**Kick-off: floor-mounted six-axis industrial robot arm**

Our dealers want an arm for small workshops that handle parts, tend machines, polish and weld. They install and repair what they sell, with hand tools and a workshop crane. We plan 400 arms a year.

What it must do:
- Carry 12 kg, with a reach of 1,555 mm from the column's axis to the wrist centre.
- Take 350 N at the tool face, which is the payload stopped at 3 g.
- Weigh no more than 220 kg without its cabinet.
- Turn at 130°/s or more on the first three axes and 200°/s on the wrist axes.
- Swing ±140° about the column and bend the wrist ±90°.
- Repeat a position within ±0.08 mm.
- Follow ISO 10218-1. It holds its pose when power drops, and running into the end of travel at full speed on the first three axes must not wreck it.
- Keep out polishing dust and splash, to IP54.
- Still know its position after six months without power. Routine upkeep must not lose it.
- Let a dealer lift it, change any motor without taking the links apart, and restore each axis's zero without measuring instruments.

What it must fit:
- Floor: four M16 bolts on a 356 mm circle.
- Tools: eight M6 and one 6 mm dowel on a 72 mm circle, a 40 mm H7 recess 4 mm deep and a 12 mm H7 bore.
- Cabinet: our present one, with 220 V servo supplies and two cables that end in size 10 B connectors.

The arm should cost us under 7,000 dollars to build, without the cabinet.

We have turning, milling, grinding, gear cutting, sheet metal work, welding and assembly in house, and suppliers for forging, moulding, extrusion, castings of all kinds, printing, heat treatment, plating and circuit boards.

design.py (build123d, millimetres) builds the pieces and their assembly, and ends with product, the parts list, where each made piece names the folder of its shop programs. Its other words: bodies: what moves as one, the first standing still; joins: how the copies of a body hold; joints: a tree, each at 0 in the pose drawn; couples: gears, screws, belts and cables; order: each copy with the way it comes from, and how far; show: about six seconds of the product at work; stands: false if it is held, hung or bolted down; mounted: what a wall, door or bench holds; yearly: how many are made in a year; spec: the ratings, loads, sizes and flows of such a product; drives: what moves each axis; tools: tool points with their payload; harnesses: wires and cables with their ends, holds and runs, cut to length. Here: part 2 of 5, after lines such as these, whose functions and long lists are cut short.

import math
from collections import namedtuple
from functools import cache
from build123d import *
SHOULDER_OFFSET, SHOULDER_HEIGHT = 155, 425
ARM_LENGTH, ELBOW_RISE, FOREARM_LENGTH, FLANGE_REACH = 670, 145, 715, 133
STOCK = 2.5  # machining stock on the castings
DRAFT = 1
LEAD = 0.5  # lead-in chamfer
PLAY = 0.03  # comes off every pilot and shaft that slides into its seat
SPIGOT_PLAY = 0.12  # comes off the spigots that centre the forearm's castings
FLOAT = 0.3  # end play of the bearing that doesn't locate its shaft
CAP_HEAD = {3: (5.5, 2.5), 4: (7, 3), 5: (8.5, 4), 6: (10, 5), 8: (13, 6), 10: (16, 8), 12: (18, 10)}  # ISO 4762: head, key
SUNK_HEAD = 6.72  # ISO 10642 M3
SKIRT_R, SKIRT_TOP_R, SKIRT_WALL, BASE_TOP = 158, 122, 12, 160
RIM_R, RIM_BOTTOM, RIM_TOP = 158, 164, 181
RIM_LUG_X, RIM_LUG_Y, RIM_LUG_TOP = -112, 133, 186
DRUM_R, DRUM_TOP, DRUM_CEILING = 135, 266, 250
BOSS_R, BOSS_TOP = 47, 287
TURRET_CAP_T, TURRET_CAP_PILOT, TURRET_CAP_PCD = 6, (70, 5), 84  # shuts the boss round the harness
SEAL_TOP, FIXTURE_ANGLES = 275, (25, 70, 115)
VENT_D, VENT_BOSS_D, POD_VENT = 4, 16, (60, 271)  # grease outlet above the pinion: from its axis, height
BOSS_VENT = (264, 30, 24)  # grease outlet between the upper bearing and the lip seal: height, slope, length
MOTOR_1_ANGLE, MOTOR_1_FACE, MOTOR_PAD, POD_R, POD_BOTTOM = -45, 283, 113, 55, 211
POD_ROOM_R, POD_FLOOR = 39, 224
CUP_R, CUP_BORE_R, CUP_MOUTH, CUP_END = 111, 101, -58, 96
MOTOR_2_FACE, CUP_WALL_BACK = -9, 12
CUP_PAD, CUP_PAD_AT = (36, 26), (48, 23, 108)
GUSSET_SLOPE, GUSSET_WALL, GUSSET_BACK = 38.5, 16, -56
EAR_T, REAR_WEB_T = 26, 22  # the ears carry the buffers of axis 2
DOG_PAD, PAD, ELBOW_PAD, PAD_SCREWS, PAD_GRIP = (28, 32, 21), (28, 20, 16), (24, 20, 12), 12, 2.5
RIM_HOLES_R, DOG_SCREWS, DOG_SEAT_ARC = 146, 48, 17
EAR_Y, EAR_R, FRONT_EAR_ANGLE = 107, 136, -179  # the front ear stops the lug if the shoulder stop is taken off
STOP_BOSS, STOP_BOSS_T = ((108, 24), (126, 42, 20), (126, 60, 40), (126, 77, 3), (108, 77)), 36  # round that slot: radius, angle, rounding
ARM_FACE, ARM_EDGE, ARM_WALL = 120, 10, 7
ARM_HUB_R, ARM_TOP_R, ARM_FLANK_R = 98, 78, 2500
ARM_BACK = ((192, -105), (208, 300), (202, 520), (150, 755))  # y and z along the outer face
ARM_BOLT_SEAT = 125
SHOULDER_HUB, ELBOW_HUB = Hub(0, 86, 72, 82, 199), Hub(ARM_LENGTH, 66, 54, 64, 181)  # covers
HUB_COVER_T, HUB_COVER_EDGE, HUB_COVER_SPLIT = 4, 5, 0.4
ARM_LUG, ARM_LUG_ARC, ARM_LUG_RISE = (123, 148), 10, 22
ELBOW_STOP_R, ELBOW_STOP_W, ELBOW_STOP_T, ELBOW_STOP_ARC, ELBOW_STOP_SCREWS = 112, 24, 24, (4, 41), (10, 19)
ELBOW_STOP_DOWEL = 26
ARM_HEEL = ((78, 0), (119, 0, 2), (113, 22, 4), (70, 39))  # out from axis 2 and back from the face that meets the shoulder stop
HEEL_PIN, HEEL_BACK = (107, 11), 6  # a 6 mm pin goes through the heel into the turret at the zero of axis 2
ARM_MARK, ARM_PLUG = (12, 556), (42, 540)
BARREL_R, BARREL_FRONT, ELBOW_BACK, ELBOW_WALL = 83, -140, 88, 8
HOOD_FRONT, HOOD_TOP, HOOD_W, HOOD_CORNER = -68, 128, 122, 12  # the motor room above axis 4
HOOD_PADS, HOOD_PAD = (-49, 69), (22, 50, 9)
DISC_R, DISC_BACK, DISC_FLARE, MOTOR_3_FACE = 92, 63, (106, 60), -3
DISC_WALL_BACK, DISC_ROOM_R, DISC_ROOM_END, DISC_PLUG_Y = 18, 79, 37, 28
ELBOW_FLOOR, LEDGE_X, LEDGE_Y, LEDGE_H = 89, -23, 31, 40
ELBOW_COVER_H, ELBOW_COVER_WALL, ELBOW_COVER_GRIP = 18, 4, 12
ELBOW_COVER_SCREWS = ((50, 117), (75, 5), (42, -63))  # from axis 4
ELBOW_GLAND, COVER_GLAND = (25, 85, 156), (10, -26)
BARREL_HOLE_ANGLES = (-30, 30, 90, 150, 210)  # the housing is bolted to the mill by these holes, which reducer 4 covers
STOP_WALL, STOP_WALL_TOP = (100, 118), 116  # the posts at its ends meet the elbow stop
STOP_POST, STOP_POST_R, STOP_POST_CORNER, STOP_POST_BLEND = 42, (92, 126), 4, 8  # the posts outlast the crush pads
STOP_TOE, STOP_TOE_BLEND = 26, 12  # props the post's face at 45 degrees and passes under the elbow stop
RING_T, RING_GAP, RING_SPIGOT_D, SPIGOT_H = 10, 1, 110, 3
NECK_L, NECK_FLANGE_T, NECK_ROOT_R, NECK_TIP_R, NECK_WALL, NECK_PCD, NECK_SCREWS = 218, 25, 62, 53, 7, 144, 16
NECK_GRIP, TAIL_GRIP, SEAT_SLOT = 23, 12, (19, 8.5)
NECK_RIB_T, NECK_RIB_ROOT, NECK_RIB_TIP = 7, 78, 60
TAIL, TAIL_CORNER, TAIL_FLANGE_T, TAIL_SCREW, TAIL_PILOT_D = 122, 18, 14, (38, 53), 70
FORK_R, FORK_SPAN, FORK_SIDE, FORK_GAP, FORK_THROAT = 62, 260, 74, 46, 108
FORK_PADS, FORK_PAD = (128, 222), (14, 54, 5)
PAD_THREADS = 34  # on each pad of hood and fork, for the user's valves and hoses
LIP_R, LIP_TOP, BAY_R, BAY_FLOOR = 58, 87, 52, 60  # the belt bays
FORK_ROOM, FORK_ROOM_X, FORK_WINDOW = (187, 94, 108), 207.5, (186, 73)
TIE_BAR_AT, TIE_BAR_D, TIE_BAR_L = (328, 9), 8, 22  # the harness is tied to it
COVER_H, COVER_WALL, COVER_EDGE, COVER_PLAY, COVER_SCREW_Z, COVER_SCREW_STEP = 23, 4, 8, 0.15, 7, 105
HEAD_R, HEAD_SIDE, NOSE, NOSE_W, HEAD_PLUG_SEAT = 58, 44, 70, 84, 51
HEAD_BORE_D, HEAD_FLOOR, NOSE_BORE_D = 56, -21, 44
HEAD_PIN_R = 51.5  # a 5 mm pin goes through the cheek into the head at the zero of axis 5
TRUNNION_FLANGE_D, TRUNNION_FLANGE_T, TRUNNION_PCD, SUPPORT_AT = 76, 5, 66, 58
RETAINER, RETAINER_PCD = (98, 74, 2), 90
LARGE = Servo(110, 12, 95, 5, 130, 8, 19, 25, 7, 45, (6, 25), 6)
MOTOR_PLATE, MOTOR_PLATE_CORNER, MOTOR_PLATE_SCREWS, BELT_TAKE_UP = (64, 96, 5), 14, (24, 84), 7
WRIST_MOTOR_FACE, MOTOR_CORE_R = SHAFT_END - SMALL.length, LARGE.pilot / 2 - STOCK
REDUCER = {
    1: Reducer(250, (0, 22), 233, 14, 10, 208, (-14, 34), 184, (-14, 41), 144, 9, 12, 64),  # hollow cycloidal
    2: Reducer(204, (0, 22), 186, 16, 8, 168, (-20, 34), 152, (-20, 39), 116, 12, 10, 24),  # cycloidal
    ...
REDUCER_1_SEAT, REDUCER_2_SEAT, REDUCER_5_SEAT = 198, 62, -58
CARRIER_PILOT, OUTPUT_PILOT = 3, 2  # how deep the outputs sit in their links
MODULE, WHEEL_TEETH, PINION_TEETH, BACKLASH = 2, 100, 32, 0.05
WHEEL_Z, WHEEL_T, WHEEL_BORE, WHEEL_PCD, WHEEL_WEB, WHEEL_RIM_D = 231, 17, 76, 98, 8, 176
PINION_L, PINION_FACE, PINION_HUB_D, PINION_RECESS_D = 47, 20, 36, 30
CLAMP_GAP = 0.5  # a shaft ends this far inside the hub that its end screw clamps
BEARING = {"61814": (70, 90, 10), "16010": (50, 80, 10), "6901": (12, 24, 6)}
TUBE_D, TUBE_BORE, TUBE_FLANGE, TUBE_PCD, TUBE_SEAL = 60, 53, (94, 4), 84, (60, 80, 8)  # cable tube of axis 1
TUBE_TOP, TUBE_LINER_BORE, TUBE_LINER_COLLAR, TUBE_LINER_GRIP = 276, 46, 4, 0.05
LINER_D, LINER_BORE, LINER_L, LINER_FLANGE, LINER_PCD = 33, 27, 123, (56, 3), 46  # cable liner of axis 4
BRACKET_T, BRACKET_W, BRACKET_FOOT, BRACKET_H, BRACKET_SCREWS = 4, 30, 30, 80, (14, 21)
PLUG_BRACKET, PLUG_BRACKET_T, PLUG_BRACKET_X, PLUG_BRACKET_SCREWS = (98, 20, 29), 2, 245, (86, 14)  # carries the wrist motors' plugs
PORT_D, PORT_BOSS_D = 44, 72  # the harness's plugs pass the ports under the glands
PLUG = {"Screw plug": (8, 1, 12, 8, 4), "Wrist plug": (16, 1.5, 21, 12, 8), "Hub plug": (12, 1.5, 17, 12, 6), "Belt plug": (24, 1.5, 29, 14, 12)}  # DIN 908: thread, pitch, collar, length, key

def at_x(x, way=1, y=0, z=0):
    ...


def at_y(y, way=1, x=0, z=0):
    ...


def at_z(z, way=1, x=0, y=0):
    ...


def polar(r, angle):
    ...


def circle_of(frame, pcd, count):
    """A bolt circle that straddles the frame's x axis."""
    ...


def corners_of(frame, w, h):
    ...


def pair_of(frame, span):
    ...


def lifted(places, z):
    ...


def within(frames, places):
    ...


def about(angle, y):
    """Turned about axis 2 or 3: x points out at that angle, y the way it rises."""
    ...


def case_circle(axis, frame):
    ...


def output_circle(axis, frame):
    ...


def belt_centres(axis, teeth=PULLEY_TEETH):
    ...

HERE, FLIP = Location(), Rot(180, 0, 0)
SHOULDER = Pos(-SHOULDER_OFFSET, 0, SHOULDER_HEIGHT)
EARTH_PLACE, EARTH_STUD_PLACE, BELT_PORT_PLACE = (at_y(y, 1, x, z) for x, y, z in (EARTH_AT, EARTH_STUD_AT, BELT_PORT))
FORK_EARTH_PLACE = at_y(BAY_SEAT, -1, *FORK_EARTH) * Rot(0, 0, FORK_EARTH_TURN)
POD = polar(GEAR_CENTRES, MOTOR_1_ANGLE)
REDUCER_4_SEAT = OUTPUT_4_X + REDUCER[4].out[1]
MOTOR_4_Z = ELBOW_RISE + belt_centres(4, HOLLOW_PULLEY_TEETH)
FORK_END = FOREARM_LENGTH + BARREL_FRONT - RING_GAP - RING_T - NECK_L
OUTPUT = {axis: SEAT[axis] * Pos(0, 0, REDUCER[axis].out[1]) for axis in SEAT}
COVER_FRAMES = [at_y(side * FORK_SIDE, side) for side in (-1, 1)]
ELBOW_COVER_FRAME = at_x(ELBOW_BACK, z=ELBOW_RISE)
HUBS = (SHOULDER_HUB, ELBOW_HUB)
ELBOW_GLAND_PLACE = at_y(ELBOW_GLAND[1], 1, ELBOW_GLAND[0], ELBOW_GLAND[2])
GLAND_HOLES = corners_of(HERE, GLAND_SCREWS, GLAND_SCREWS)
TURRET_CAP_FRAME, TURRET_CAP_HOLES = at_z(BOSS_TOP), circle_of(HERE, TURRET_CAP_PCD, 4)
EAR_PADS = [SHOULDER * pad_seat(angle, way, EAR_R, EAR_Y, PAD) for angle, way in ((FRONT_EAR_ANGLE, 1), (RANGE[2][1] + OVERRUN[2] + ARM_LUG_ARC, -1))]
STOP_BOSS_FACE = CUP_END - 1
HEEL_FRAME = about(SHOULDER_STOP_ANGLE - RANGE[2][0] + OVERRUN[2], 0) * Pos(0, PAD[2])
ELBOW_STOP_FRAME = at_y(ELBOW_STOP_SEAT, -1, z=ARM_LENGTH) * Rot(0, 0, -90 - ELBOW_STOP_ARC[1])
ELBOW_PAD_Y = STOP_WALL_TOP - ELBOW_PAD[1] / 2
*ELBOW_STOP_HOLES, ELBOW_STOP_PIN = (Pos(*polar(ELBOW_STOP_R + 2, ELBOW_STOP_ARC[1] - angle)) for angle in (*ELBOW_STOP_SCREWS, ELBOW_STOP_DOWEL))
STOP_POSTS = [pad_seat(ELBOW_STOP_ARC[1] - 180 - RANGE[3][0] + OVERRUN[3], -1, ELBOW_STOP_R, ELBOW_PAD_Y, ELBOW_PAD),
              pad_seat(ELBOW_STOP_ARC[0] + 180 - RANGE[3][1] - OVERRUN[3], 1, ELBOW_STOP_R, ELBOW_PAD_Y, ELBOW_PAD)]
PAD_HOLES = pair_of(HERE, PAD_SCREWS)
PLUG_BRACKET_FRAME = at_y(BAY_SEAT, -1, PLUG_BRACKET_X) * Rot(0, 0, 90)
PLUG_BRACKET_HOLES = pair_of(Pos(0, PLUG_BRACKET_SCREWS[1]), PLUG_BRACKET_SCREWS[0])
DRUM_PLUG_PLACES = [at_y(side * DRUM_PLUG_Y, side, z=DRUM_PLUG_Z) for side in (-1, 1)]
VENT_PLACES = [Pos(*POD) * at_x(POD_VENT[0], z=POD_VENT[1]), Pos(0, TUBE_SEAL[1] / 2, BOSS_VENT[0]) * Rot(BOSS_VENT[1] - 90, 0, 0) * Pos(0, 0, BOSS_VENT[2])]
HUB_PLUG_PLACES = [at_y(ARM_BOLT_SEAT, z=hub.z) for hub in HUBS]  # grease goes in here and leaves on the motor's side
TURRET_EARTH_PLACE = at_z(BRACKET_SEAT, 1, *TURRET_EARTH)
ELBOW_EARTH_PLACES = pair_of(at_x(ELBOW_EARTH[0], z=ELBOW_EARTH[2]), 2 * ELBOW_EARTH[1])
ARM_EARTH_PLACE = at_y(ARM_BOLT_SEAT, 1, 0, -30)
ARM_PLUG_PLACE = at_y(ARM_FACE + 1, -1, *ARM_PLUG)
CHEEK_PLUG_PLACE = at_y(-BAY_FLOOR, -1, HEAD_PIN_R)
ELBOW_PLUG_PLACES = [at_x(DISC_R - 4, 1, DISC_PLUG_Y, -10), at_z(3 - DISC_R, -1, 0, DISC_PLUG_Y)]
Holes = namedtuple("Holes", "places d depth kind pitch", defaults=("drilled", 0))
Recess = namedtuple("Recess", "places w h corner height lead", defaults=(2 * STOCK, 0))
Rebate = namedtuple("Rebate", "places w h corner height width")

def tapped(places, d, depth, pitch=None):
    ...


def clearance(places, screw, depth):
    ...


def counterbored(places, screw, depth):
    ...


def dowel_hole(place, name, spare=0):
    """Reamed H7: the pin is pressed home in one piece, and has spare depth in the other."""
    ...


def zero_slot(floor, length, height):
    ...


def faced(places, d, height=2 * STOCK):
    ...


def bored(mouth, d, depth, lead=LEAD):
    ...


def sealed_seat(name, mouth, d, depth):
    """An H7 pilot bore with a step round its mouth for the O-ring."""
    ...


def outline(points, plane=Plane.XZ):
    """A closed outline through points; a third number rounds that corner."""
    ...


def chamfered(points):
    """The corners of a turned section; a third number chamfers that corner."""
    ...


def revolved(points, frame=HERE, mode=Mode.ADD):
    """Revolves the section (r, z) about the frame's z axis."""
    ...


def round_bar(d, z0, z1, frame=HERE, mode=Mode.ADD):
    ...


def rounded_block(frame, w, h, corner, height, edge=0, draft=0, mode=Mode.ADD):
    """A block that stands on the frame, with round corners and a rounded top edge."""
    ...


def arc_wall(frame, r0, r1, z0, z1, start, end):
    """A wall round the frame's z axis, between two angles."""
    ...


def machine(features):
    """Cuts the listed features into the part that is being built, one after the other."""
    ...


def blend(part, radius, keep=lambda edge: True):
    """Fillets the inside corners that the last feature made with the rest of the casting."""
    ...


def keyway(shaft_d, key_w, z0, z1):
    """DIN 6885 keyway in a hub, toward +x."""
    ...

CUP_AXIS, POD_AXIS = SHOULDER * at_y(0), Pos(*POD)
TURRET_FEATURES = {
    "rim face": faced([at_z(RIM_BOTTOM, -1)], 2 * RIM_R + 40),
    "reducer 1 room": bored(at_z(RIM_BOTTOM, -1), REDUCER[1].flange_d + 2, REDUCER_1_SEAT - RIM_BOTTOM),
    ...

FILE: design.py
@cache
def turret_casting():
    cup_x, cup_z = -SHOULDER_OFFSET, SHOULDER_HEIGHT
    slope = math.tan(math.radians(GUSSET_SLOPE))
    dx, dz = polar(CUP_R - 1, 270 - GUSSET_SLOPE)
    start, toe = (cup_x + dx, cup_z + dz), -85
    heel = start[1] - (toe - start[0]) * slope
    rise, ear_end = GUSSET_WALL / math.cos(math.radians(GUSSET_SLOPE)), EAR_Y + PAD[1] / 2
    with BuildPart() as turret:
        revolved([(0, RIM_BOTTOM - STOCK), (RIM_R, RIM_BOTTOM - STOCK), (RIM_R - 0.5, RIM_TOP, 2), (DRUM_R + 0.5, RIM_TOP, 3), (DRUM_R - 1, DRUM_TOP, 5),
                  (BOSS_R + 0.5, DRUM_TOP, 3), (BOSS_R, BOSS_TOP + STOCK, 2), (0, BOSS_TOP + STOCK)])
        for side in (-1, 1):  # lugs on the rim
            rounded_block(at_z(RIM_BOTTOM - STOCK, 1, RIM_LUG_X + 18, side * (RIM_LUG_Y - 35)), 36, 70, 3, RIM_LUG_TOP - RIM_BOTTOM + STOCK, 2)
        revolved([(0, POD_BOTTOM), (POD_R - 1, POD_BOTTOM, 5), (POD_R, DRUM_TOP + 2), (0, DRUM_TOP + 2)], POD_AXIS)  # pinion pod
        blend(turret, 4, lambda edge: edge.center().Z < DRUM_TOP - 5)
        rounded_block(at_z(MOTOR_1_FACE + STOCK, -1, *POD), MOTOR_PAD, MOTOR_PAD, 9, MOTOR_1_FACE + STOCK - DRUM_TOP + 1, 2)
        with BuildSketch(Plane.XZ.offset(-CUP_MOUTH)):  # the gusset that carries the cup
            Polygon(start, (toe, heel), (GUSSET_BACK, heel), (GUSSET_BACK, cup_z), (cup_x, cup_z), align=None)
        extrude(amount=CUP_MOUTH - CUP_END + 1)
        blend(turret, 4)
        with BuildSketch(Plane.XZ.offset(-CUP_MOUTH)) as window:  # the hollow under the cup
            floor = DRUM_TOP + 1
            Polygon((start[0], start[1] + rise), (start[0] + (start[1] + rise - floor) / slope, floor), (GUSSET_BACK - GUSSET_WALL, floor), (GUSSET_BACK - GUSSET_WALL, cup_z), align=None)
            with Locations((cup_x, cup_z)):
                Circle(CUP_R + 0.5, mode=Mode.SUBTRACT)
            fillet(window.vertices(), 3)
        extrude(amount=CUP_MOUTH - CUP_END + GUSSET_WALL, mode=Mode.SUBTRACT)
        revolved([(0, CUP_MOUTH - 1), (CUP_R, CUP_MOUTH - 1, 3), (CUP_R, CUP_END), (0, CUP_END)], CUP_AXIS)
        rounded_block(SHOULDER * Pos(CUP_PAD_AT) * Pos(0, 0, -25), *CUP_PAD, 5, 25, 2)
        blend(turret, 2)
        web_y = CUP_END - 2 - REAR_WEB_T
        for seat, way, root in zip(EAR_PADS, (1, -1), (CUP_END - 12, web_y - 1)):  # ears for the buffers
            rounded_block(seat * at_y(way * (EAR_Y - root), -way, z=-EAR_T / 2), PAD[0], EAR_T, 1, ear_end - root)
        ear = EAR_PADS[1].position
        root, tip = GUSSET_BACK - 2, ear.X + PAD[0] / 2 - 3
        extrude(outline([(root, ear.Z - 3), (tip, ear.Z - 3), (tip, ear.Z - EAR_T - 10, 10), (root, DRUM_TOP + 30)], Plane.XZ.offset(-web_y)), REAR_WEB_T, dir=(0, 1, 0))
        extrude(outline([(*polar(r, angle), *rounding) for r, angle, *rounding in STOP_BOSS], Plane(SHOULDER * about(0, STOP_BOSS_FACE))), STOP_BOSS_T, dir=(0, -1, 0))
        arc_wall(HERE, DRUM_R - 5, RIM_R - 1, RIM_TOP - 4, RIM_LUG_TOP, -DOG_SEAT_ARC, DOG_SEAT_ARC)  # the rim is thicker over the dog
        round_bar(16, -6, STOCK, TURRET_EARTH_PLACE)
        for place in DRUM_PLUG_PLACES:
            round_bar(20, -10, STOCK, place)
        for place in VENT_PLACES:
            round_bar(VENT_BOSS_D, -BOSS_VENT[2], 0, place)
        for place in TURRET_FEATURES["bracket seats"].places:
            rounded_block(place * Pos(0, 0, -6), BRACKET_W + 2, BRACKET_FOOT + 2, 3, 6 + STOCK)
        # cored rooms
        room, pilot, seal = REDUCER[1].flange_d / 2 + 1 - STOCK, REDUCER[1].body_d / 2 - STOCK, TUBE_SEAL[1] / 2 - STOCK
        revolved([(0, RIM_BOTTOM - 5), (room, RIM_BOTTOM - 5), (room, REDUCER_1_SEAT - STOCK), (pilot, REDUCER_1_SEAT - STOCK), (pilot, REDUCER_1_SEAT + 15),
                  (pilot + 9, POD_FLOOR + 1, 4), (DRUM_R - 14, POD_FLOOR + 1, 5), (DRUM_R - 14, DRUM_CEILING, 8), (seal, DRUM_CEILING), (seal, SEAL_TOP - STOCK),
                  (TUBE_D / 2 + 3, SEAL_TOP - STOCK), (TUBE_D / 2 + 3, BOSS_TOP + 5), (0, BOSS_TOP + 5)], mode=Mode.SUBTRACT)
        revolved([(0, POD_FLOOR), (POD_ROOM_R, POD_FLOOR, 3), (POD_ROOM_R, BOSS_TOP), (0, BOSS_TOP)], POD_AXIS, Mode.SUBTRACT)
        room, pilot, face = REDUCER[2].flange_d / 2 + 1 - STOCK, REDUCER[2].body_d / 2 - STOCK, MOTOR_2_FACE - STOCK
        revolved([(0, CUP_MOUTH - 2), (CUP_BORE_R + 3, CUP_MOUTH - 2), (CUP_BORE_R, CUP_MOUTH + 1, 3), (CUP_BORE_R - 1.5, face + 6, 6), (80, face + 6, 2), (78, face), (MOTOR_CORE_R, face),
                  (MOTOR_CORE_R, CUP_WALL_BACK), (CUP_R - 14, CUP_WALL_BACK, 6), (CUP_R - 14, REDUCER_2_SEAT - 25, 6), (pilot, REDUCER_2_SEAT - 25), (pilot, REDUCER_2_SEAT + STOCK),
                  (room, REDUCER_2_SEAT + STOCK), (room, CUP_END + 5), (0, CUP_END + 5)], CUP_AXIS, Mode.SUBTRACT)
    return turret.part


def make_turret():
    with BuildPart() as turret:
        add(turret_casting())
        machine(TURRET_FEATURES)
    return turret.part


# ================================================================ lower arm
HUB_FACES = (REDUCER_2_SEAT + REDUCER[2].out[1] - CARRIER_PILOT, DISC_BACK + REDUCER[3].out[1] - CARRIER_PILOT)


def hub_cover_holes(hub, frame=HERE):
    return circle_of(frame, 2 * (hub.cover_r - HUB_COVER_EDGE), 6)


def hub_features(name, axis, hub, face):
    inner, outer = at_y(face, -1, z=hub.z), at_y(hub.cover_seat, z=hub.z)
    return {
        f"{name} face": faced([inner], 2 * hub.boss_r + 6),
        f"{name} pilot": bored(inner, REDUCER[axis].out_d, CARRIER_PILOT),
        f"{name} bolts": clearance(output_circle(axis, inner), REDUCER[axis].out_screw, ARM_BOLT_SEAT + STOCK - face),
        f"{name} bolt seat": faced([at_y(ARM_BOLT_SEAT, z=hub.z)], 2 * hub.room_r - 5),
        f"{name} cover seat": faced([outer], 2 * hub.cover_r + 3, 16),
        f"{name} cover screws": tapped(hub_cover_holes(hub, outer), 4, 9),
    }


STOP_SEAT = ELBOW_STOP_FRAME * Rot(0, 0, ELBOW_STOP_ARC[1] - (ELBOW_STOP_SCREWS[0] + ELBOW_STOP_DOWEL) / 2) * Pos(ELBOW_STOP_R + 1, 0) * Rot(0, 0, 90)
ARM_FEATURES = {
    **hub_features("shoulder", 2, SHOULDER_HUB, HUB_FACES[0]),
    **hub_features("elbow", 3, ELBOW_HUB, HUB_FACES[1]),
    "stop seat": Recess([STOP_SEAT], 58, 32, 8),
    "stop screws": tapped(within([ELBOW_STOP_FRAME], ELBOW_STOP_HOLES), 8, 14),
    "stop dowel": dowel_hole(ELBOW_STOP_FRAME * ELBOW_STOP_PIN, "Stop dowel"),
    "zero slot": zero_slot(at_y(ARM_FACE + 3, -1, *ARM_MARK) * Rot(0, 0, 90), 18, 3),
    "zero pin hole": Holes([HEEL_FRAME * at_z(ARM_FACE - ARM_LUG_RISE, -1, *HEEL_PIN)], 6, ARM_LUG_RISE + ARM_EDGE + HEEL_BACK + 1, "reamed"),
    "grease plugs": tapped(HUB_PLUG_PLACES, PLUG["Hub plug"][0], 15, PLUG["Hub plug"][1]),
    "grease ways": clearance([at_y(face, -1, z=hub.z) for hub, face in zip(HUBS, HUB_FACES)], 8, ARM_BOLT_SEAT - HUB_FACES[0]),
    "earth screw": tapped([ARM_EARTH_PLACE], 5, 10),
    "vent plug seat": faced([ARM_PLUG_PLACE], 14),
    "vent plug": tapped([ARM_PLUG_PLACE], 8, 10, 1),  # closes the core's vent
}


def arm_body(inset):
    """The waisted beam between the two hubs, or the room inside it."""
    low, high = ARM_FLANK_R + ARM_HUB_R, ARM_FLANK_R + ARM_TOP_R
    waist_z = (low**2 - high**2 + ARM_LENGTH**2) / (2 * ARM_LENGTH)
    centre = Vector(math.sqrt(low**2 - waist_z**2), -waist_z)
    top = Vector(0, -ARM_LENGTH)
    a, b = centre.normalized() * (ARM_HUB_R - inset), top + (centre - top).normalized() * (ARM_TOP_R - inset)
    back = [(y - inset, z) for y, z in ARM_BACK]
    with BuildPart(mode=Mode.PRIVATE) as beam:
        with BuildSketch(Plane(at_y(ARM_FACE + inset))):
            with BuildLine():
                flank = ThreePointArc(a, centre - Vector(ARM_FLANK_R + inset, 0), b)
                mirror(flank, Plane.YZ)
                ThreePointArc(a, (0, ARM_HUB_R - inset), (-a.X, a.Y))
                ThreePointArc(b, (0, inset - ARM_LENGTH - ARM_TOP_R), (-b.X, b.Y))
            make_face()
        extrude(amount=100, dir=(0, 1, 0))
        draft(beam.faces().filter_by(GeomType.CYLINDER), Plane(at_y(ARM_FACE + ARM_EDGE)), DRAFT)
        with BuildSketch(Plane.YZ):
            with BuildLine():
                crown = ThreePointArc(*back[:3])
                TangentArc(*back[2:], tangent=crown % 1)
                Polyline(back[3], (0, back[3][1]), (0, back[0][1]), back[0])
            make_face()
        extrude(amount=ARM_HUB_R + 5, both=True, mode=Mode.INTERSECT)
        fillet([edge for edge in beam.edges() if abs((edge % 0.5).Y) < 0.9 and abs((edge % 0.5).X) < 0.999 or edge.geom_type != GeomType.LINE], ARM_EDGE - inset / 2)
    return beam.part


@cache
def arm_casting():
    with BuildPart() as room:  # the cable way
        add(arm_body(ARM_WALL))
        for hub, way in zip(HUBS, (1, -1)):
            round_bar(2 * hub.cover_r + 6, 0, 300, at_y(0, z=hub.z), Mode.SUBTRACT)
            split(bisect_by=Plane.XY.offset(hub.z + way * hub.room_r * 0.8), keep=Keep.TOP if way > 0 else Keep.BOTTOM)
            y0, y1 = ARM_FACE + ARM_WALL + 2, hub.cover_seat - 10
            rounded_block(at_z(hub.z, way, 0, (y0 + y1) / 2), 50, y1 - y0, 10, hub.cover_r + 10)
        rounded_block(STOP_SEAT * FLIP, 60, 28, 8, 22, mode=Mode.SUBTRACT)
    with BuildPart() as arm:
        add(arm_body(0))
        for hub, face in zip(HUBS, HUB_FACES):
            axis = at_y(0, z=hub.z)
            revolved([(0, face - STOCK), (hub.boss_r, face - STOCK), (hub.boss_r + 0.5, ARM_FACE - 5, 6), (hub.boss_r + 9, ARM_FACE + 5), (0, ARM_FACE + 5)], axis)
            revolved([(0, ARM_FACE + 20), (hub.cover_r + 1, ARM_FACE + 20), (hub.cover_r, hub.cover_seat + STOCK), (0, hub.cover_seat + STOCK)], axis)
            revolved([(0, ARM_BOLT_SEAT + STOCK), (hub.room_r - 1.5, ARM_BOLT_SEAT + STOCK), (hub.room_r, 215), (0, 215)], axis, Mode.SUBTRACT)
        with BuildPart() as lug:  # stop lug of axis 2
            with BuildSketch(Plane(at_y(ARM_FACE + 1, -1))):
                Circle(ARM_LUG[1])
                Circle(ARM_LUG[0], mode=Mode.SUBTRACT)
                Polygon((0, 0), *(polar(2 * ARM_LUG[1], 90 + side * ARM_LUG_ARC) for side in (-1, 1)), align=None, mode=Mode.INTERSECT)
            extrude(amount=ARM_LUG_RISE + 1)
            draft(lug.faces().filter_by(Plane.XZ, reverse=True), Plane(at_y(EAR_Y, -1)), DRAFT)
            fillet([edge for edge in lug.edges() if edge.center().Y < ARM_FACE], 2)
        blend(arm, 3)
        rounded_block(STOP_SEAT * Pos(0, 0, -2), 48, 22, 6, 4, draft=5 * DRAFT)
        heel = outline(ARM_HEEL, Plane(HEEL_FRAME).offset(ARM_FACE + ARM_EDGE))
        for height in (-ARM_EDGE - ARM_LUG_RISE, HEEL_BACK):
            extrude(heel, height, taper=DRAFT)
        add(room.part, mode=Mode.SUBTRACT)
    return arm.part


def make_lower_arm():
    with BuildPart() as arm:
        add(arm_casting())
        machine(ARM_FEATURES)
    return arm.part


# ================================================================ elbow housing
AXIS_4 = at_x(0, z=ELBOW_RISE)
BARREL_MOUTH, REDUCER_4_FACE, MOTOR_3_SEAT = at_x(BARREL_FRONT, -1, z=ELBOW_RISE), at_x(REDUCER_4_SEAT, -1, z=ELBOW_RISE), at_y(MOTOR_3_FACE, -1)
ELBOW_COVER_HOLES = [Pos(side * x, y) for x, y in ELBOW_COVER_SCREWS for side in (-1, 1)]
BARREL_HOLES = [REDUCER_4_FACE * Pos(*polar(REDUCER[4].pcd / 2, -angle), STOCK) for angle in BARREL_HOLE_ANGLES]
ELBOW_FEATURES = {
    "fixture holes": clearance(BARREL_HOLES, 6, HOOD_FRONT + ELBOW_WALL + STOCK - REDUCER_4_SEAT),
    "barrel face": faced([BARREL_MOUTH], 2 * BARREL_R + 6),
    "reducer 4 room": bored(BARREL_MOUTH, REDUCER[4].flange_d + 2, REDUCER_4_SEAT - BARREL_FRONT),
    "reducer 4 pilot": bored(REDUCER_4_FACE, REDUCER[4].body_d, 36),
    "reducer 4 screws": tapped(case_circle(4, REDUCER_4_FACE), 5, 15),
    "cover face": Recess([ELBOW_COVER_FRAME * Pos(0, 26)], 2 * BARREL_R + 24, 220, 11),
    "cover screws": tapped(within([ELBOW_COVER_FRAME], ELBOW_COVER_HOLES), 4, 10),
    "motor 4 ledges": Recess(within(pair_of(at_x(LEDGE_X, z=MOTOR_4_Z), 2 * LEDGE_Y + 18), [Rot(0, 0, 90)]), LEDGE_H + 16, 21, 10.5),
    "motor 4 plate screws": tapped(corners_of(at_x(LEDGE_X, z=MOTOR_4_Z), *MOTOR_PLATE_SCREWS[::-1]), 4, 12),
    "motor 3 face": Recess([MOTOR_3_SEAT], MOTOR_PAD + 4, MOTOR_PAD + 4, 11),
    **sealed_seat("motor 3", MOTOR_3_SEAT, LARGE.pilot, LARGE.pilot_h + 1),
    "motor 3 screws": tapped(circle_of(MOTOR_3_SEAT, LARGE.pcd, 4), 8, 15),
    "reducer 3 face": faced([at_y(DISC_BACK)], REDUCER[3].flange_d + 8),
    **sealed_seat("reducer 3", at_y(DISC_BACK), REDUCER[3].body_d, 18),
    "motor 3 bore": bored(at_y(DISC_WALL_BACK + 1), LARGE.pilot, DISC_WALL_BACK + 1 - MOTOR_3_FACE, 0),
    "reducer 3 screws": tapped(case_circle(3, at_y(DISC_BACK)), 6, 19),
    "plug seats": Holes(lifted(ELBOW_PLUG_PLACES, 7), 14, 7, "flat"),
    "plugs": tapped(ELBOW_PLUG_PLACES, 8, 13, 1),
    "gland seat": faced([ELBOW_GLAND_PLACE], PORT_BOSS_D + 2),
    "gland port": bored(ELBOW_GLAND_PLACE, PORT_D, 19, 1),
    "gland screws": tapped(within([ELBOW_GLAND_PLACE], GLAND_HOLES), 4, 7),
    "buffer screws": tapped(within(STOP_POSTS[1:], PAD_HOLES), 4, 7),
    "belt port seat": faced([BELT_PORT_PLACE], 38),
    "belt port": tapped([BELT_PORT_PLACE], PLUG["Belt plug"][0], 22, PLUG["Belt plug"][1]),
    "earth seats": faced(ELBOW_EARTH_PLACES, 16),
    "earth screws": tapped(ELBOW_EARTH_PLACES, 5, 10),
    "pad threads": tapped([place for x in HOOD_PADS for place in pair_of(at_z(ELBOW_RISE + HOOD_TOP + HOOD_PAD[2], 1, x) * Rot(0, 0, 90), PAD_THREADS)], 5, 10),
    "zero slot 3": zero_slot(at_z(4 - DISC_R, -1, ARM_MARK[0], DISC_BACK - 6) * Rot(0, 0, 90), 22, 4),
    "zero slot 4": zero_slot(at_y(BARREL_R - 3, 1, BARREL_FRONT + 4, ELBOW_RISE), 18, 3),
}


def hood_section(frame, inset):
    """The pear-shaped section of the barrel with the motor room on it."""
    corner = Vector(HOOD_W / 2 - HOOD_CORNER, HOOD_TOP - HOOD_CORNER)
    lean = math.degrees(math.atan2(corner.Y, corner.X) - math.acos((BARREL_R - HOOD_CORNER) / corner.length))
    low, high = Vector(*polar(BARREL_R - inset, lean)), corner + Vector(*polar(HOOD_CORNER - inset, lean))
    with BuildSketch(Plane(frame), mode=Mode.PRIVATE) as section:
        with BuildLine():
            side = Line(low, high)
            shoulder = TangentArc(high, (corner.X, HOOD_TOP - inset), tangent=side % 1)
            mirror([side, shoulder], Plane.YZ)
            Line(shoulder @ 1, (-corner.X, HOOD_TOP - inset))
            ThreePointArc((-low.X, low.Y), (0, inset - BARREL_R), low)
        make_face()
    return section.sketch


def stop_post(height):
    """A post that faces +x, blended into a patch of the wall that it stands on."""
    width = STOP_POST_R[1] - STOP_POST_R[0]
    with BuildPart(mode=Mode.PRIVATE) as post:
        extrude(outline([(-STOP_POST, 0), (STOP_TOE, 0), (0, STOP_TOE, STOP_TOE_BLEND), (0, height), (-STOP_POST, height)]), width / 2, both=True)
        fillet(post.edges().filter_by(Plane.XY, reverse=True), STOP_POST_CORNER)
        Box(4 * STOP_POST, 2 * width, ELBOW_WALL, align=(Align.CENTER, Align.CENTER, Align.MAX))
        fillet(post.faces().filter_by(Plane.XY).group_by(Axis.Z)[1][0].inner_wires()[0].edges(), STOP_POST_BLEND)
    return post.part

@cache
def elbow_casting():
    back, (flare_x, flare_z) = ELBOW_BACK + STOCK, DISC_FLARE
    touch = polar(DISC_R, math.degrees(math.atan2(flare_z, flare_x) - math.acos(DISC_R / math.hypot(*DISC_FLARE))))
    with BuildPart() as elbow:
        extrude(hood_section(AXIS_4 * Pos(0, 0, HOOD_FRONT), 0.3), back - HOOD_FRONT, dir=(1, 0, 0))
        fillet(elbow.edges().group_by(Axis.X)[0], 6)
        round_bar(2 * BARREL_R, BARREL_FRONT - STOCK, back, AXIS_4)
        with BuildPart() as disc:  # the gear case of axis 3
            with BuildSketch(Plane.XZ.offset(-0.5)) as case:
                with BuildLine():
                    ThreePointArc((-touch[0], touch[1]), (0, -DISC_R), touch)
                    Polyline(touch, DISC_FLARE, (back - 1, flare_z), (back - 1, 115), (-flare_x - 6, 115), (-flare_x, flare_z), (-touch[0], touch[1]))
                make_face()
            extrude(amount=DISC_BACK - 1, dir=(0, 1, 0))
            fillet(disc.edges().group_by(Axis.Y)[0], 3)
        rounded_block(at_y(10, -1), MOTOR_PAD, MOTOR_PAD, 9, 10 - MOTOR_3_FACE + STOCK)
        round_bar(REDUCER[3].flange_d + 4, DISC_BACK - 5, DISC_BACK + STOCK, at_y(0))
        extrude(outline([(-97, 50, 3), (-76, 50, 3), (-87, -14, 2)], Plane.XZ.offset(1)), 18, dir=(0, 1, 0), mode=Mode.SUBTRACT)  # pocket in the flare
        for side in (-1, 1):  # room for the key at the upper motor screws
            round_bar(34, 8, 90, at_y(0, -1, side * 46, 57), Mode.SUBTRACT)
        extrude(outline([(BARREL_FRONT + 6, ELBOW_RISE + 80), (HOOD_FRONT + 4, ELBOW_RISE + 80), (HOOD_FRONT + 4, ELBOW_RISE + 114)]), 5, both=True)  # rib before the hood
        blend(elbow, 4, lambda edge: abs(edge.center().Y) > 4)
        for x in HOOD_PADS:
            rounded_block(at_z(ELBOW_RISE + HOOD_TOP - 1, 1, x), *HOOD_PAD[:2], 5, HOOD_PAD[2] + 1, 2, 2 * DRAFT)
            blend(elbow, 3)
        round_bar(PORT_BOSS_D, -16, STOCK, ELBOW_GLAND_PLACE)
        round_bar(36, -12, STOCK, BELT_PORT_PLACE)
        posts = [(seat * Pos(0, 0, -STOP_POST / 2)).position for seat in STOP_POSTS]
        arc_wall(about(0, 0), *STOP_WALL, DISC_BACK - 8, STOP_WALL_TOP - 2, *(math.degrees(math.atan2(post.X, post.Z)) for post in posts))
        with BuildPart():  # the toes end flush with the gear case
            root = disc.part.bounding_box().max.Y
            for seat, way in zip(STOP_POSTS, (-1, 1)):
                add(stop_post(STOP_WALL_TOP - root).moved(seat * at_y(way * (ELBOW_PAD_Y - root), -way, sum(STOP_POST_R) / 2 - ELBOW_STOP_R) * Rot(0, 0, 90 * way)))
            extrude(case.sketch, STOP_WALL_TOP, dir=(0, 1, 0), mode=Mode.INTERSECT)
        with BuildPart(mode=Mode.SUBTRACT) as room:  # room for motor 4, its belt and the harness
            extrude(hood_section(AXIS_4 * Pos(0, 0, HOOD_FRONT + 6), ELBOW_WALL), back - HOOD_FRONT, dir=(1, 0, 0))
            split(bisect_by=Plane.XY.offset(ELBOW_FLOOR))
            for side in (-1, 1):
                rounded_block(at_x(HOOD_FRONT, 1, side * (LEDGE_Y + 20), MOTOR_4_Z), 40, LEDGE_H, 5, LEDGE_X + STOCK - HOOD_FRONT, mode=Mode.SUBTRACT)
            for place in within([ELBOW_COVER_FRAME], ELBOW_COVER_HOLES[:4]):
                revolved([(0, -20), (6.5, -20, 5), (6.5, 10), (0, 10)], place, Mode.SUBTRACT)
            for place in ELBOW_EARTH_PLACES:
                rounded_block(place * Pos(0, -7, -16) * Rot(0, 0, 90), 28, 14, 7, 16 + STOCK, mode=Mode.SUBTRACT)
        room, pilot = REDUCER[4].flange_d / 2 + 1 - STOCK, REDUCER[4].body_d / 2 - STOCK
        revolved([(0, BARREL_FRONT - 5), (room, BARREL_FRONT - 5), (room, REDUCER_4_SEAT - STOCK), (pilot, REDUCER_4_SEAT - STOCK), (pilot, REDUCER_4_SEAT + 20),
                  (BARREL_R - 11, REDUCER_4_SEAT + 20, 4), (BARREL_R - 11, REDUCER_4_SEAT + 30, 4), (pilot, REDUCER_4_SEAT + 42), (pilot, HOOD_FRONT + 10), (0, HOOD_FRONT + 10)], AXIS_4, Mode.SUBTRACT)
        pilot = REDUCER[3].body_d / 2 - STOCK
        revolved([(0, -10), (MOTOR_CORE_R, -10), (MOTOR_CORE_R, DISC_WALL_BACK), (DISC_ROOM_R, DISC_WALL_BACK, 6), (DISC_ROOM_R, DISC_ROOM_END, 6), (pilot, DISC_ROOM_END),
                  (pilot, DISC_BACK + 5), (0, DISC_BACK + 5)], at_y(0), Mode.SUBTRACT)
    return elbow.part


def make_elbow_housing():
    with BuildPart() as elbow:
        add(elbow_casting())
        machine(ELBOW_FEATURES)
    return elbow.part


COVER_GLAND_PLACE = at_z(ELBOW_COVER_H - 2, 1, *COVER_GLAND)
ELBOW_COVER_FEATURES = {
    "rim face": Recess([at_z(0, -1, 0, 22)], 2 * BARREL_R + 24, 236, 11),
    "screws": clearance(within(ELBOW_COVER_HOLES, [FLIP]), 4, ELBOW_COVER_H),
    "screw seats": counterbored(lifted(ELBOW_COVER_HOLES, ELBOW_COVER_H), 4, ELBOW_COVER_H - ELBOW_COVER_GRIP),
    "gland seat": faced([COVER_GLAND_PLACE], PORT_BOSS_D),
    "gland port": bored(COVER_GLAND_PLACE, PORT_D, 9, 1),
    "gland screws": tapped(within([COVER_GLAND_PLACE], GLAND_HOLES), 4, 10),
}


@cache
def elbow_cover_casting():
    with BuildPart() as cover:
        extrude(hood_section(at_z(-STOCK), 0), ELBOW_COVER_H + STOCK, dir=(0, 0, 1))
        draft(cover.faces().filter_by(Plane.XY, reverse=True), Plane.XY, 2 * DRAFT)
        fillet(cover.edges().group_by(Axis.Z)[-1], 6)
        with BuildPart(mode=Mode.SUBTRACT) as dish:
            extrude(hood_section(at_z(-STOCK - 1), ELBOW_WALL), ELBOW_COVER_H - ELBOW_COVER_WALL + STOCK + 1, dir=(0, 0, 1))
            draft(dish.faces().filter_by(Plane.XY, reverse=True), Plane.XY, 2 * DRAFT)
            fillet(dish.edges().group_by(Axis.Z)[-1], 2.5)
            for place in ELBOW_COVER_HOLES:
                revolved([(0, -5), (6, -5), (7, ELBOW_COVER_H), (0, ELBOW_COVER_H)], place, Mode.SUBTRACT)
            revolved([(0, -8), (PORT_BOSS_D / 2, -8), (PORT_BOSS_D / 2 + 3, 0), (0, 0)], COVER_GLAND_PLACE, Mode.SUBTRACT)
    return cover.part


def make_elbow_cover():
    with BuildPart() as cover:
        add(elbow_cover_casting())
        machine(ELBOW_COVER_FEATURES)
    return cover.part


# ================================================================ neck, fork, covers and head
def tail_holes(frame):
    return corners_of(frame, 2 * TAIL_SCREW[0], 2 * TAIL_SCREW[1]) + corners_of(frame, 2 * TAIL_SCREW[1], 2 * TAIL_SCREW[0])


def head_seats(bolts):
    """Slots milled in from the side, whose flanks are the seats under the screws' heads."""
    places = []
    for bolt in lifted(bolts, SEAT_SLOT[1] / 2):
        x, y, z = bolt.position
        turn = 90 * round(math.degrees(math.atan2(y, x)) / 90)
        places.append(Pos(x, y, z) * Rot(0, 0, turn) * at_x(-CAP_HEAD[6][0] / 2 - 0.5))
    return Recess(places, *SEAT_SLOT, SEAT_SLOT[1] / 2, 25)


RING_BOLTS, TAIL_BOLTS = circle_of(at_z(NECK_GRIP), NECK_PCD, NECK_SCREWS), tail_holes(at_z(NECK_L - TAIL_GRIP, -1))
RING_PIN, TAIL_PIN = Pos(-NECK_PCD / 2, 0), Pos(TAIL_SCREW[1], 0)
NECK_FEATURES = {
    "ring screw seats": head_seats(RING_BOLTS),
    "fork screw seats": head_seats(TAIL_BOLTS),
    "ring face": faced([FLIP], 2 * BARREL_R + 6),
    "ring pilot": bored(FLIP, RING_SPIGOT_D, SPIGOT_H + 1),
    "ring screws": clearance(circle_of(FLIP, NECK_PCD, NECK_SCREWS), 6, NECK_FLANGE_T),
    "fork face": faced([at_z(NECK_L)], 2 * BARREL_R),
    "fork pilot": bored(at_z(NECK_L), TAIL_PILOT_D, SPIGOT_H + 1),
    "fork screws": clearance(tail_holes(at_z(NECK_L)), 6, TAIL_FLANGE_T),
    "ring dowel": dowel_hole(RING_PIN * FLIP, "Link dowel", 1),
    "fork dowel": dowel_hole(at_z(NECK_L) * TAIL_PIN, "Link dowel", 1),
}


@cache
def neck_casting():
    front = NECK_L - TAIL_FLANGE_T
    with BuildPart() as neck:
        revolved([(0, -STOCK), (BARREL_R, -STOCK), (BARREL_R, NECK_FLANGE_T, 3), (NECK_ROOT_R, NECK_FLANGE_T, 4), (NECK_TIP_R, front + 1), (0, front + 1)])
        rounded_block(at_z(NECK_L + STOCK, -1), TAIL, TAIL, TAIL_CORNER, TAIL_FLANGE_T + STOCK, 2)
        blend(neck, 4)
        with BuildPart(mode=Mode.PRIVATE) as rib:
            extrude(outline([(NECK_TIP_R - 2, NECK_FLANGE_T - 2), (NECK_RIB_ROOT, NECK_FLANGE_T - 2), (NECK_RIB_TIP - 2, front + 2), (NECK_TIP_R - 2, front + 2)]), NECK_RIB_T / 2, both=True)
            fillet(rib.edges().sort_by(SortBy.LENGTH)[-2:], 2.5)
        with PolarLocations(0, 4):
            add(rib.part)
        blend(neck, 2)
        revolved([(0, -5), (RING_SPIGOT_D / 2 - STOCK, -5), (RING_SPIGOT_D / 2 - STOCK, 8), (NECK_ROOT_R - NECK_WALL, NECK_FLANGE_T), (NECK_TIP_R - NECK_WALL, front + 2, 6),
                  (TAIL_PILOT_D / 2 - 5, front + 2), (TAIL_PILOT_D / 2 - 5, NECK_L + 5), (0, NECK_L + 5)], mode=Mode.SUBTRACT)
    return neck.part


def make_neck():
    with BuildPart() as neck:
        add(neck_casting())
        machine(NECK_FEATURES)
    return neck.part


def racetrack(r):
    return FORK_SPAN + 2 * r, 2 * r, r


def cover_screw_places(r):
    """Eight places round a side cover's skirt, r from its middle line."""
    sides = [at_y(side * r, side, FORK_SPAN / 2 + k * COVER_SCREW_STEP, COVER_SCREW_Z) for side in (-1, 1) for k in (-1, 0, 1)]
    return [*sides, at_x(-r, -1, z=COVER_SCREW_Z), at_x(FORK_SPAN + r, z=COVER_SCREW_Z)]


SUPPORT_FACE, TAIL_SPIGOT_D = SUPPORT_AT + BEARING["16010"][2], TAIL_PILOT_D - SPIGOT_PLAY
RETAINER_SEAT = at_y(SUPPORT_FACE + FLOAT)
WRIST_PLATES = [at_y(-WRIST_MOTOR_FACE, -1, belt_centres(5)), at_y(WRIST_MOTOR_FACE, 1, belt_centres(6))]
FORK_FEATURES = {
    "lip tops": Recess([at_y(side * LIP_TOP, side, FORK_SPAN / 2) for side in (-1, 1)], *racetrack(FORK_R + 4)),
    "cover rebates": Rebate(within(COVER_FRAMES, [Pos(FORK_SPAN / 2, 0)]), *racetrack(LIP_R - COVER_PLAY), LIP_TOP - FORK_SIDE, 8),
    "motor plate seats": Recess(WRIST_PLATES, MOTOR_PLATE[0] + 2 * BELT_TAKE_UP, MOTOR_PLATE[1] + 1, MOTOR_PLATE_CORNER),
    "motor plate screws": tapped(within(WRIST_PLATES, corners_of(HERE, *MOTOR_PLATE_SCREWS)), 4, 12),
    "reducer 5 face": faced([at_y(REDUCER_5_SEAT, -1)], REDUCER[5].flange_d + 3),
    "reducer 5 pilot": bored(at_y(REDUCER_5_SEAT, -1), REDUCER[5].body_d, 13),
    "reducer 5 bore": bored(at_y(1 - FORK_GAP), REDUCER[5].body_d, 1 - FORK_GAP - REDUCER_5_SEAT, 0),  # H7, line bored with the support seat, coaxial within 0.01
    "reducer 5 screws": tapped(case_circle(5, at_y(REDUCER_5_SEAT, -1)), 4, 14),
    "support face": faced([RETAINER_SEAT], RETAINER[0] + 2),
    "support seat": bored(RETAINER_SEAT, BEARING["16010"][1], BEARING["16010"][2] + 2 * FLOAT),  # for bearing 16010
    "trunnion way": bored(at_y(SUPPORT_AT), TRUNNION_FLANGE_D + 1, 13, 0),
    "retainer screws": tapped(circle_of(RETAINER_SEAT, RETAINER_PCD, 4), 3, 8),
    "spigot end": faced([at_x(FORK_END + SPIGOT_H)], TAIL_PILOT_D + 12),
    "neck face": Rebate([at_x(FORK_END)], TAIL_SPIGOT_D, TAIL_SPIGOT_D, TAIL_SPIGOT_D / 2, SPIGOT_H, 48),
    "neck screws": tapped(tail_holes(at_x(FORK_END)), 6, 15),
    "cover screws": tapped(within(COVER_FRAMES, cover_screw_places(LIP_R - COVER_PLAY)), 3, 7.5),
    "neck dowel": dowel_hole(at_x(FORK_END) * TAIL_PIN, "Link dowel"),
    "plug bracket seat": Recess([PLUG_BRACKET_FRAME * Pos(0, PLUG_BRACKET[1] / 2)], PLUG_BRACKET[0] + 2, PLUG_BRACKET[1] + 8, 6, 2),
    "plug bracket screws": tapped(within([PLUG_BRACKET_FRAME], PLUG_BRACKET_HOLES), 4, 14),
    "earth seat": Recess([FORK_EARTH_PLACE * Pos(7, 0)], 26, 12, 6, 2),
    "earth screw": tapped([FORK_EARTH_PLACE], 5, 14),
    "pad threads": tapped([place for x in FORK_PADS for place in pair_of(at_z(FORK_R + FORK_PAD[2], 1, x) * Rot(0, 0, 90), PAD_THREADS)], 5, 8),
    "zero pin hole": Holes([CHEEK_PLUG_PLACE], 5, BAY_FLOOR - FORK_GAP + 1, "reamed"),
}


@cache
def fork_casting():
    with BuildPart() as fork:
        rounded_block(at_y(-FORK_SIDE - STOCK, 1, FORK_SPAN / 2), *racetrack(FORK_R), 2 * (FORK_SIDE + STOCK))
        rounded_block(at_y(-LIP_TOP - STOCK, 1, FORK_SPAN / 2), *racetrack(LIP_R + 2), 2 * (LIP_TOP + STOCK))
        rounded_block(at_z(-FORK_R - 1), 2 * FORK_THROAT, 2 * FORK_GAP, 6, 2 * FORK_R + 2, mode=Mode.SUBTRACT)  # the gap between the cheeks
        blend(fork, 2)
        rounded_block(at_x(FORK_SPAN - 10), TAIL, TAIL, TAIL_CORNER, FORK_END + STOCK - FORK_SPAN + 10)
        blend(fork, 10)
        round_bar(TAIL_PILOT_D + 2 * STOCK, FORK_END, FORK_END + SPIGOT_H + STOCK, at_x(0))
        for x in FORK_PADS:
            rounded_block(at_z(FORK_R - 1, 1, x), *FORK_PAD[:2], 4, FORK_PAD[2] + 1, 2, 5 * DRAFT)
            blend(fork, 2.5)
        # belt bays and motor room
        with BuildPart(mode=Mode.SUBTRACT):
            for side in (-1, 1):
                rounded_block(at_y(side * (LIP_TOP + 5), -side, FORK_SPAN / 2), *racetrack(BAY_R), LIP_TOP + 5 - BAY_FLOOR, 2)
            round_bar(2 * BAY_R + 4, FORK_GAP, SUPPORT_FACE + STOCK, at_y(0), Mode.SUBTRACT)
        with BuildPart(mode=Mode.SUBTRACT) as room:
            with Locations((FORK_ROOM_X, 0, 0)):
                Box(*FORK_ROOM)
            fillet(room.edges(), 4)
        rounded_block(at_y(-FORK_SIDE, 1, FORK_ROOM_X), *FORK_WINDOW, 5, 2 * FORK_SIDE, mode=Mode.SUBTRACT)
        revolved([(0, FORK_SPAN), (FORK_GAP, FORK_SPAN), (FORK_GAP, FORK_END - 10, 6), (TAIL_PILOT_D / 2 - 6, FORK_END - 10), (TAIL_PILOT_D / 2 - 6, FORK_END + 10), (0, FORK_END + 10)], at_x(0), Mode.SUBTRACT)
        for post in pair_of(Pos(*TIE_BAR_AT), TIE_BAR_L):
            round_bar(TIE_BAR_D + 1, -BAY_R, BAY_R, post)
        round_bar(TIE_BAR_D, -TIE_BAR_L / 2, TIE_BAR_L / 2, at_x(TIE_BAR_AT[0], y=TIE_BAR_AT[1]))
        round_bar(REDUCER[5].body_d - 2 * STOCK, -FORK_SIDE, 0, at_y(0), Mode.SUBTRACT)
        round_bar(TRUNNION_FLANGE_D + 1 - 2 * STOCK, 0, FORK_SIDE, at_y(0), Mode.SUBTRACT)
    return fork.part


def make_fork():
    with BuildPart() as fork:
        add(fork_casting())
        machine(FORK_FEATURES)
    return fork.part


COVER_SCREW_PLACES = cover_screw_places(FORK_R - 0.4)
SIDE_COVER_FEATURES = {
    "rim face": Recess([at_z(0, -1, FORK_SPAN / 2)], *racetrack(FORK_R + 8)),
    "lip seat": Recess([at_z(LIP_TOP - FORK_SIDE + 1, -1, FORK_SPAN / 2)], *racetrack(LIP_R), LIP_TOP - FORK_SIDE + 1),
    "screws": clearance(COVER_SCREW_PLACES, 3, COVER_WALL),
    "countersinks": Holes(COVER_SCREW_PLACES, SUNK_HEAD, SUNK_HEAD / 2, "sunk"),
}


@cache
def side_cover_casting():
    with BuildPart() as cover:
        rounded_block(at_z(-STOCK, 1, FORK_SPAN / 2), *racetrack(FORK_R), COVER_H + STOCK, COVER_EDGE, DRAFT)
        rounded_block(at_z(-STOCK, 1, FORK_SPAN / 2), *racetrack(LIP_R - 1.5), COVER_H + STOCK - COVER_WALL, COVER_EDGE - COVER_WALL, 2 * DRAFT, Mode.SUBTRACT)
    return cover.part


def make_side_cover():
    with BuildPart() as cover:
        add(side_cover_casting())
        machine(SIDE_COVER_FEATURES)
    return cover.part


OUTPUT_5_Y = REDUCER_5_SEAT + REDUCER[5].out[1]
HEAD_FEATURES = {
    "sides": faced([at_y(side * HEAD_SIDE, side) for side in (-1, 1)], 2 * HEAD_R + 6),
    "reducer 5 room": bored(at_y(-HEAD_SIDE, -1), REDUCER[5].body_d + 2, HEAD_SIDE + OUTPUT_5_Y - OUTPUT_PILOT),
    "output 5 seat": bored(at_y(OUTPUT_5_Y - OUTPUT_PILOT, -1), REDUCER[5].out_d + 2, OUTPUT_PILOT, 0),
    "output 5 screws": clearance(output_circle(5, at_y(OUTPUT_5_Y, -1)), 4, HEAD_FLOOR - OUTPUT_5_Y),
    "gear room": bored(at_y(HEAD_SIDE), HEAD_BORE_D, HEAD_SIDE - HEAD_FLOOR),
    "centring bore": bored(at_y(HEAD_FLOOR), REDUCER[5].bore, HEAD_FLOOR - OUTPUT_5_Y + 1),  # H7, in line with the trunnion's seat
    "trunnion screws": tapped(circle_of(at_y(HEAD_SIDE), TRUNNION_PCD, 6), 4, 9),
    "nose face": faced([at_x(-NOSE, -1)], 2 * HEAD_R),
    "nose bore": bored(at_x(-NOSE, -1), NOSE_BORE_D, NOSE - 15),
    "nose screws": tapped(case_circle(6, at_x(-NOSE, -1)), 4, 11),
    "plug seat": faced([at_z(HEAD_PLUG_SEAT)], 30, 9),
    "plug": tapped([at_z(HEAD_PLUG_SEAT)], PLUG["Wrist plug"][0], 28, PLUG["Wrist plug"][1]),
    "zero pin hole": Holes([at_y(-HEAD_SIDE, -1, HEAD_PIN_R)], 5, 8, "reamed"),
    "zero slot": zero_slot(at_z(3 - NOSE_W / 2, -1, 2 - NOSE), 14, 3),
}


@cache
def head_casting():
    side = HEAD_SIDE + STOCK
    with BuildPart() as head:
        revolved([(0, -side), (HEAD_R, -side, 5), (HEAD_R, side, 5), (0, side)], at_y(0))
        rounded_block(at_x(0, -1), NOSE_W - 2, NOSE_W, 16, NOSE + STOCK)
        blend(head, 3)
        round_bar(HEAD_BORE_D - 2 * STOCK, HEAD_FLOOR + STOCK, side, at_y(0), Mode.SUBTRACT)
        round_bar(REDUCER[5].body_d + 2 - 2 * STOCK, -side, OUTPUT_5_Y - OUTPUT_PILOT - STOCK, at_y(0), Mode.SUBTRACT)
        round_bar(NOSE_BORE_D - 4 * STOCK, 0, NOSE + STOCK, at_x(0, -1), Mode.SUBTRACT)
    return head.part


def make_wrist_head():
    with BuildPart() as head:
        add(head_casting())
        machine(HEAD_FEATURES)
    return head.part


# ================================================================ turned pieces: sections as (r, z) or (r, z, chamfer)
def turned(section, features=None):
    with BuildPart() as piece:
        revolved(chamfered(section))
        machine(features or {})
    return piece.part


def ring_section(bore, d, length, edge=0.2):
    return [(bore / 2, 0, edge), (d / 2, 0, edge), (d / 2, length, edge), (bore / 2, length, edge)]


def pilot_r(d, play=PLAY):
    return (d - play) / 2


TUBE_FRAME = OUTPUT[1] * FLIP
TUBE_L = TUBE_TOP - BASE_TOP + CARRIER_PILOT
TUBE_SECTION = [(TUBE_BORE / 2, -TUBE_FLANGE[1], 2), (TUBE_FLANGE[0] / 2, -TUBE_FLANGE[1], LEAD), (TUBE_FLANGE[0] / 2, 0, LEAD), (pilot_r(REDUCER[1].bore), 0),
                (pilot_r(REDUCER[1].bore), 6, LEAD), (TUBE_D / 2, 6), (TUBE_D / 2, TUBE_L, 1.5), (TUBE_BORE / 2, TUBE_L, 1.5)]
TUBE_FEATURES = {"screws": clearance(circle_of(at_z(-TUBE_FLANGE[1], -1), TUBE_PCD, 4), 4, TUBE_FLANGE[1])}


def make_cable_tube():
    return turned(TUBE_SECTION, TUBE_FEATURES)


TUBE_LINER_R = (TUBE_BORE + TUBE_LINER_GRIP) / 2
TUBE_LINER_SECTION = [(TUBE_LINER_BORE / 2, -TUBE_FLANGE[1] - 2, 1.5), (TUBE_LINER_R, -TUBE_FLANGE[1] - 2, 1), (TUBE_LINER_R, TUBE_L), (TUBE_D / 2, TUBE_L, LEAD),
                      (TUBE_D / 2, TUBE_L + TUBE_LINER_COLLAR, LEAD), (TUBE_LINER_BORE / 2, TUBE_L + TUBE_LINER_COLLAR, 2.5)]


def make_tube_liner():
    return turned(TUBE_LINER_SECTION)


TURRET_CAP_R = pilot_r(TURRET_CAP_PILOT[0], SPIGOT_PLAY)
TURRET_CAP_SECTION = [(PORT_D / 2, -TURRET_CAP_PILOT[1], 1.5), (TURRET_CAP_R, -TURRET_CAP_PILOT[1], 1), (TURRET_CAP_R, 0), (BOSS_R, 0, LEAD), (BOSS_R, TURRET_CAP_T, 1),
                      (PORT_D / 2, TURRET_CAP_T, 1)]
TURRET_CAP_FEATURES = {"screws": clearance(lifted(TURRET_CAP_HOLES, TURRET_CAP_T), 4, TURRET_CAP_T), "gland screws": tapped(lifted(GLAND_HOLES, TURRET_CAP_T), 4, 7.5)}


def make_turret_cap():
    return turned(TURRET_CAP_SECTION, TURRET_CAP_FEATURES)


def gear_outline(module, teeth):
    """Involute spur teeth, 20 degrees, the first on +x."""
    pitch, slant = module * teeth / 2, math.radians(20)
    base, root, tip = pitch * math.cos(slant), pitch - 1.25 * module, pitch + module

    def half_angle(r):
        roll = math.acos(min(base / r, 1))
        return math.degrees((math.pi * module / 2 - BACKLASH) / (2 * pitch) + math.tan(slant) - slant - math.tan(roll) + roll)

    with BuildSketch(mode=Mode.PRIVATE) as gear:
        with BuildLine():
            for turn in (360 * k / teeth for k in range(teeth)):
                for side in (-1, 1):
                    ThreePointArc(*[polar(r, turn + side * half_angle(r)) for r in (root, pitch, tip)])
                Line(polar(tip, turn - half_angle(tip)), polar(tip, turn + half_angle(tip)))
                Line(polar(root, turn + half_angle(root)), polar(root, turn + 360 / teeth - half_angle(root)))
        make_face()
    return gear.sketch


# The gears of axis 1 are of 42CrMo4 that comes quenched and tempered, about 30 HRC: their flanks bear 720 MPa, and see 280 at the motor's rated torque and 480 at its peak.
WHEEL_R, PINION_R = MODULE * (WHEEL_TEETH + 2) / 2, MODULE * (PINION_TEETH + 2) / 2
WHEEL_FRAME = Rot(0, 0, MOTOR_1_ANGLE) * Pos(0, 0, WHEEL_Z)
WHEEL_SECTION = [(WHEEL_BORE / 2, 0, LEAD), (WHEEL_R, 0), (WHEEL_R, WHEEL_T), (WHEEL_RIM_D / 2, WHEEL_T, LEAD), (WHEEL_RIM_D / 2, WHEEL_WEB, 2), (WHEEL_BORE / 2, WHEEL_WEB, LEAD)]
WHEEL_FEATURES = {"screws": clearance(circle_of(at_z(WHEEL_WEB), WHEEL_PCD, 6), 5, WHEEL_WEB)}


def make_centre_gear():
    with BuildPart() as wheel:
        extrude(gear_outline(MODULE, WHEEL_TEETH), WHEEL_T, dir=(0, 0, 1))
        revolved([(r + (r == WHEEL_R), z) for r, z in chamfered(WHEEL_SECTION)], mode=Mode.INTERSECT)
        machine(WHEEL_FEATURES)
    return wheel.part


PINION_GRIP = LARGE.length - LARGE.shoulder + CLAMP_GAP
PINION_SECTION = [(LARGE.shaft / 2, 0, LEAD), (PINION_HUB_D / 2, 0, LEAD), (PINION_HUB_D / 2, PINION_L - PINION_FACE, 1), (PINION_R, PINION_L - PINION_FACE), (PINION_R, PINION_L),
                  (PINION_RECESS_D / 2, PINION_L, LEAD), (PINION_RECESS_D / 2, PINION_GRIP), (LARGE.shaft / 2, PINION_GRIP)]


def make_motor_pinion():
    with BuildPart() as pinion:
        extrude(gear_outline(MODULE, PINION_TEETH), PINION_L, dir=(0, 0, 1))
        revolved([(r + (r == PINION_R), z) for r, z in chamfered(PINION_SECTION)], mode=Mode.INTERSECT)
        keyway(LARGE.shaft, LARGE.key[0], 0, PINION_L)
    return pinion.part


RING_SECTION = [(LINER_D / 2, OUTPUT_PILOT, LEAD), (REDUCER[4].out_d / 2, OUTPUT_PILOT), (REDUCER[4].out_d / 2, 0, LEAD), (BARREL_R, 0, LEAD), (BARREL_R, RING_T, LEAD),
                (pilot_r(RING_SPIGOT_D, SPIGOT_PLAY), RING_T), (pilot_r(RING_SPIGOT_D, SPIGOT_PLAY), RING_T + SPIGOT_H, LEAD), (LINER_D / 2, RING_T + SPIGOT_H, LEAD)]
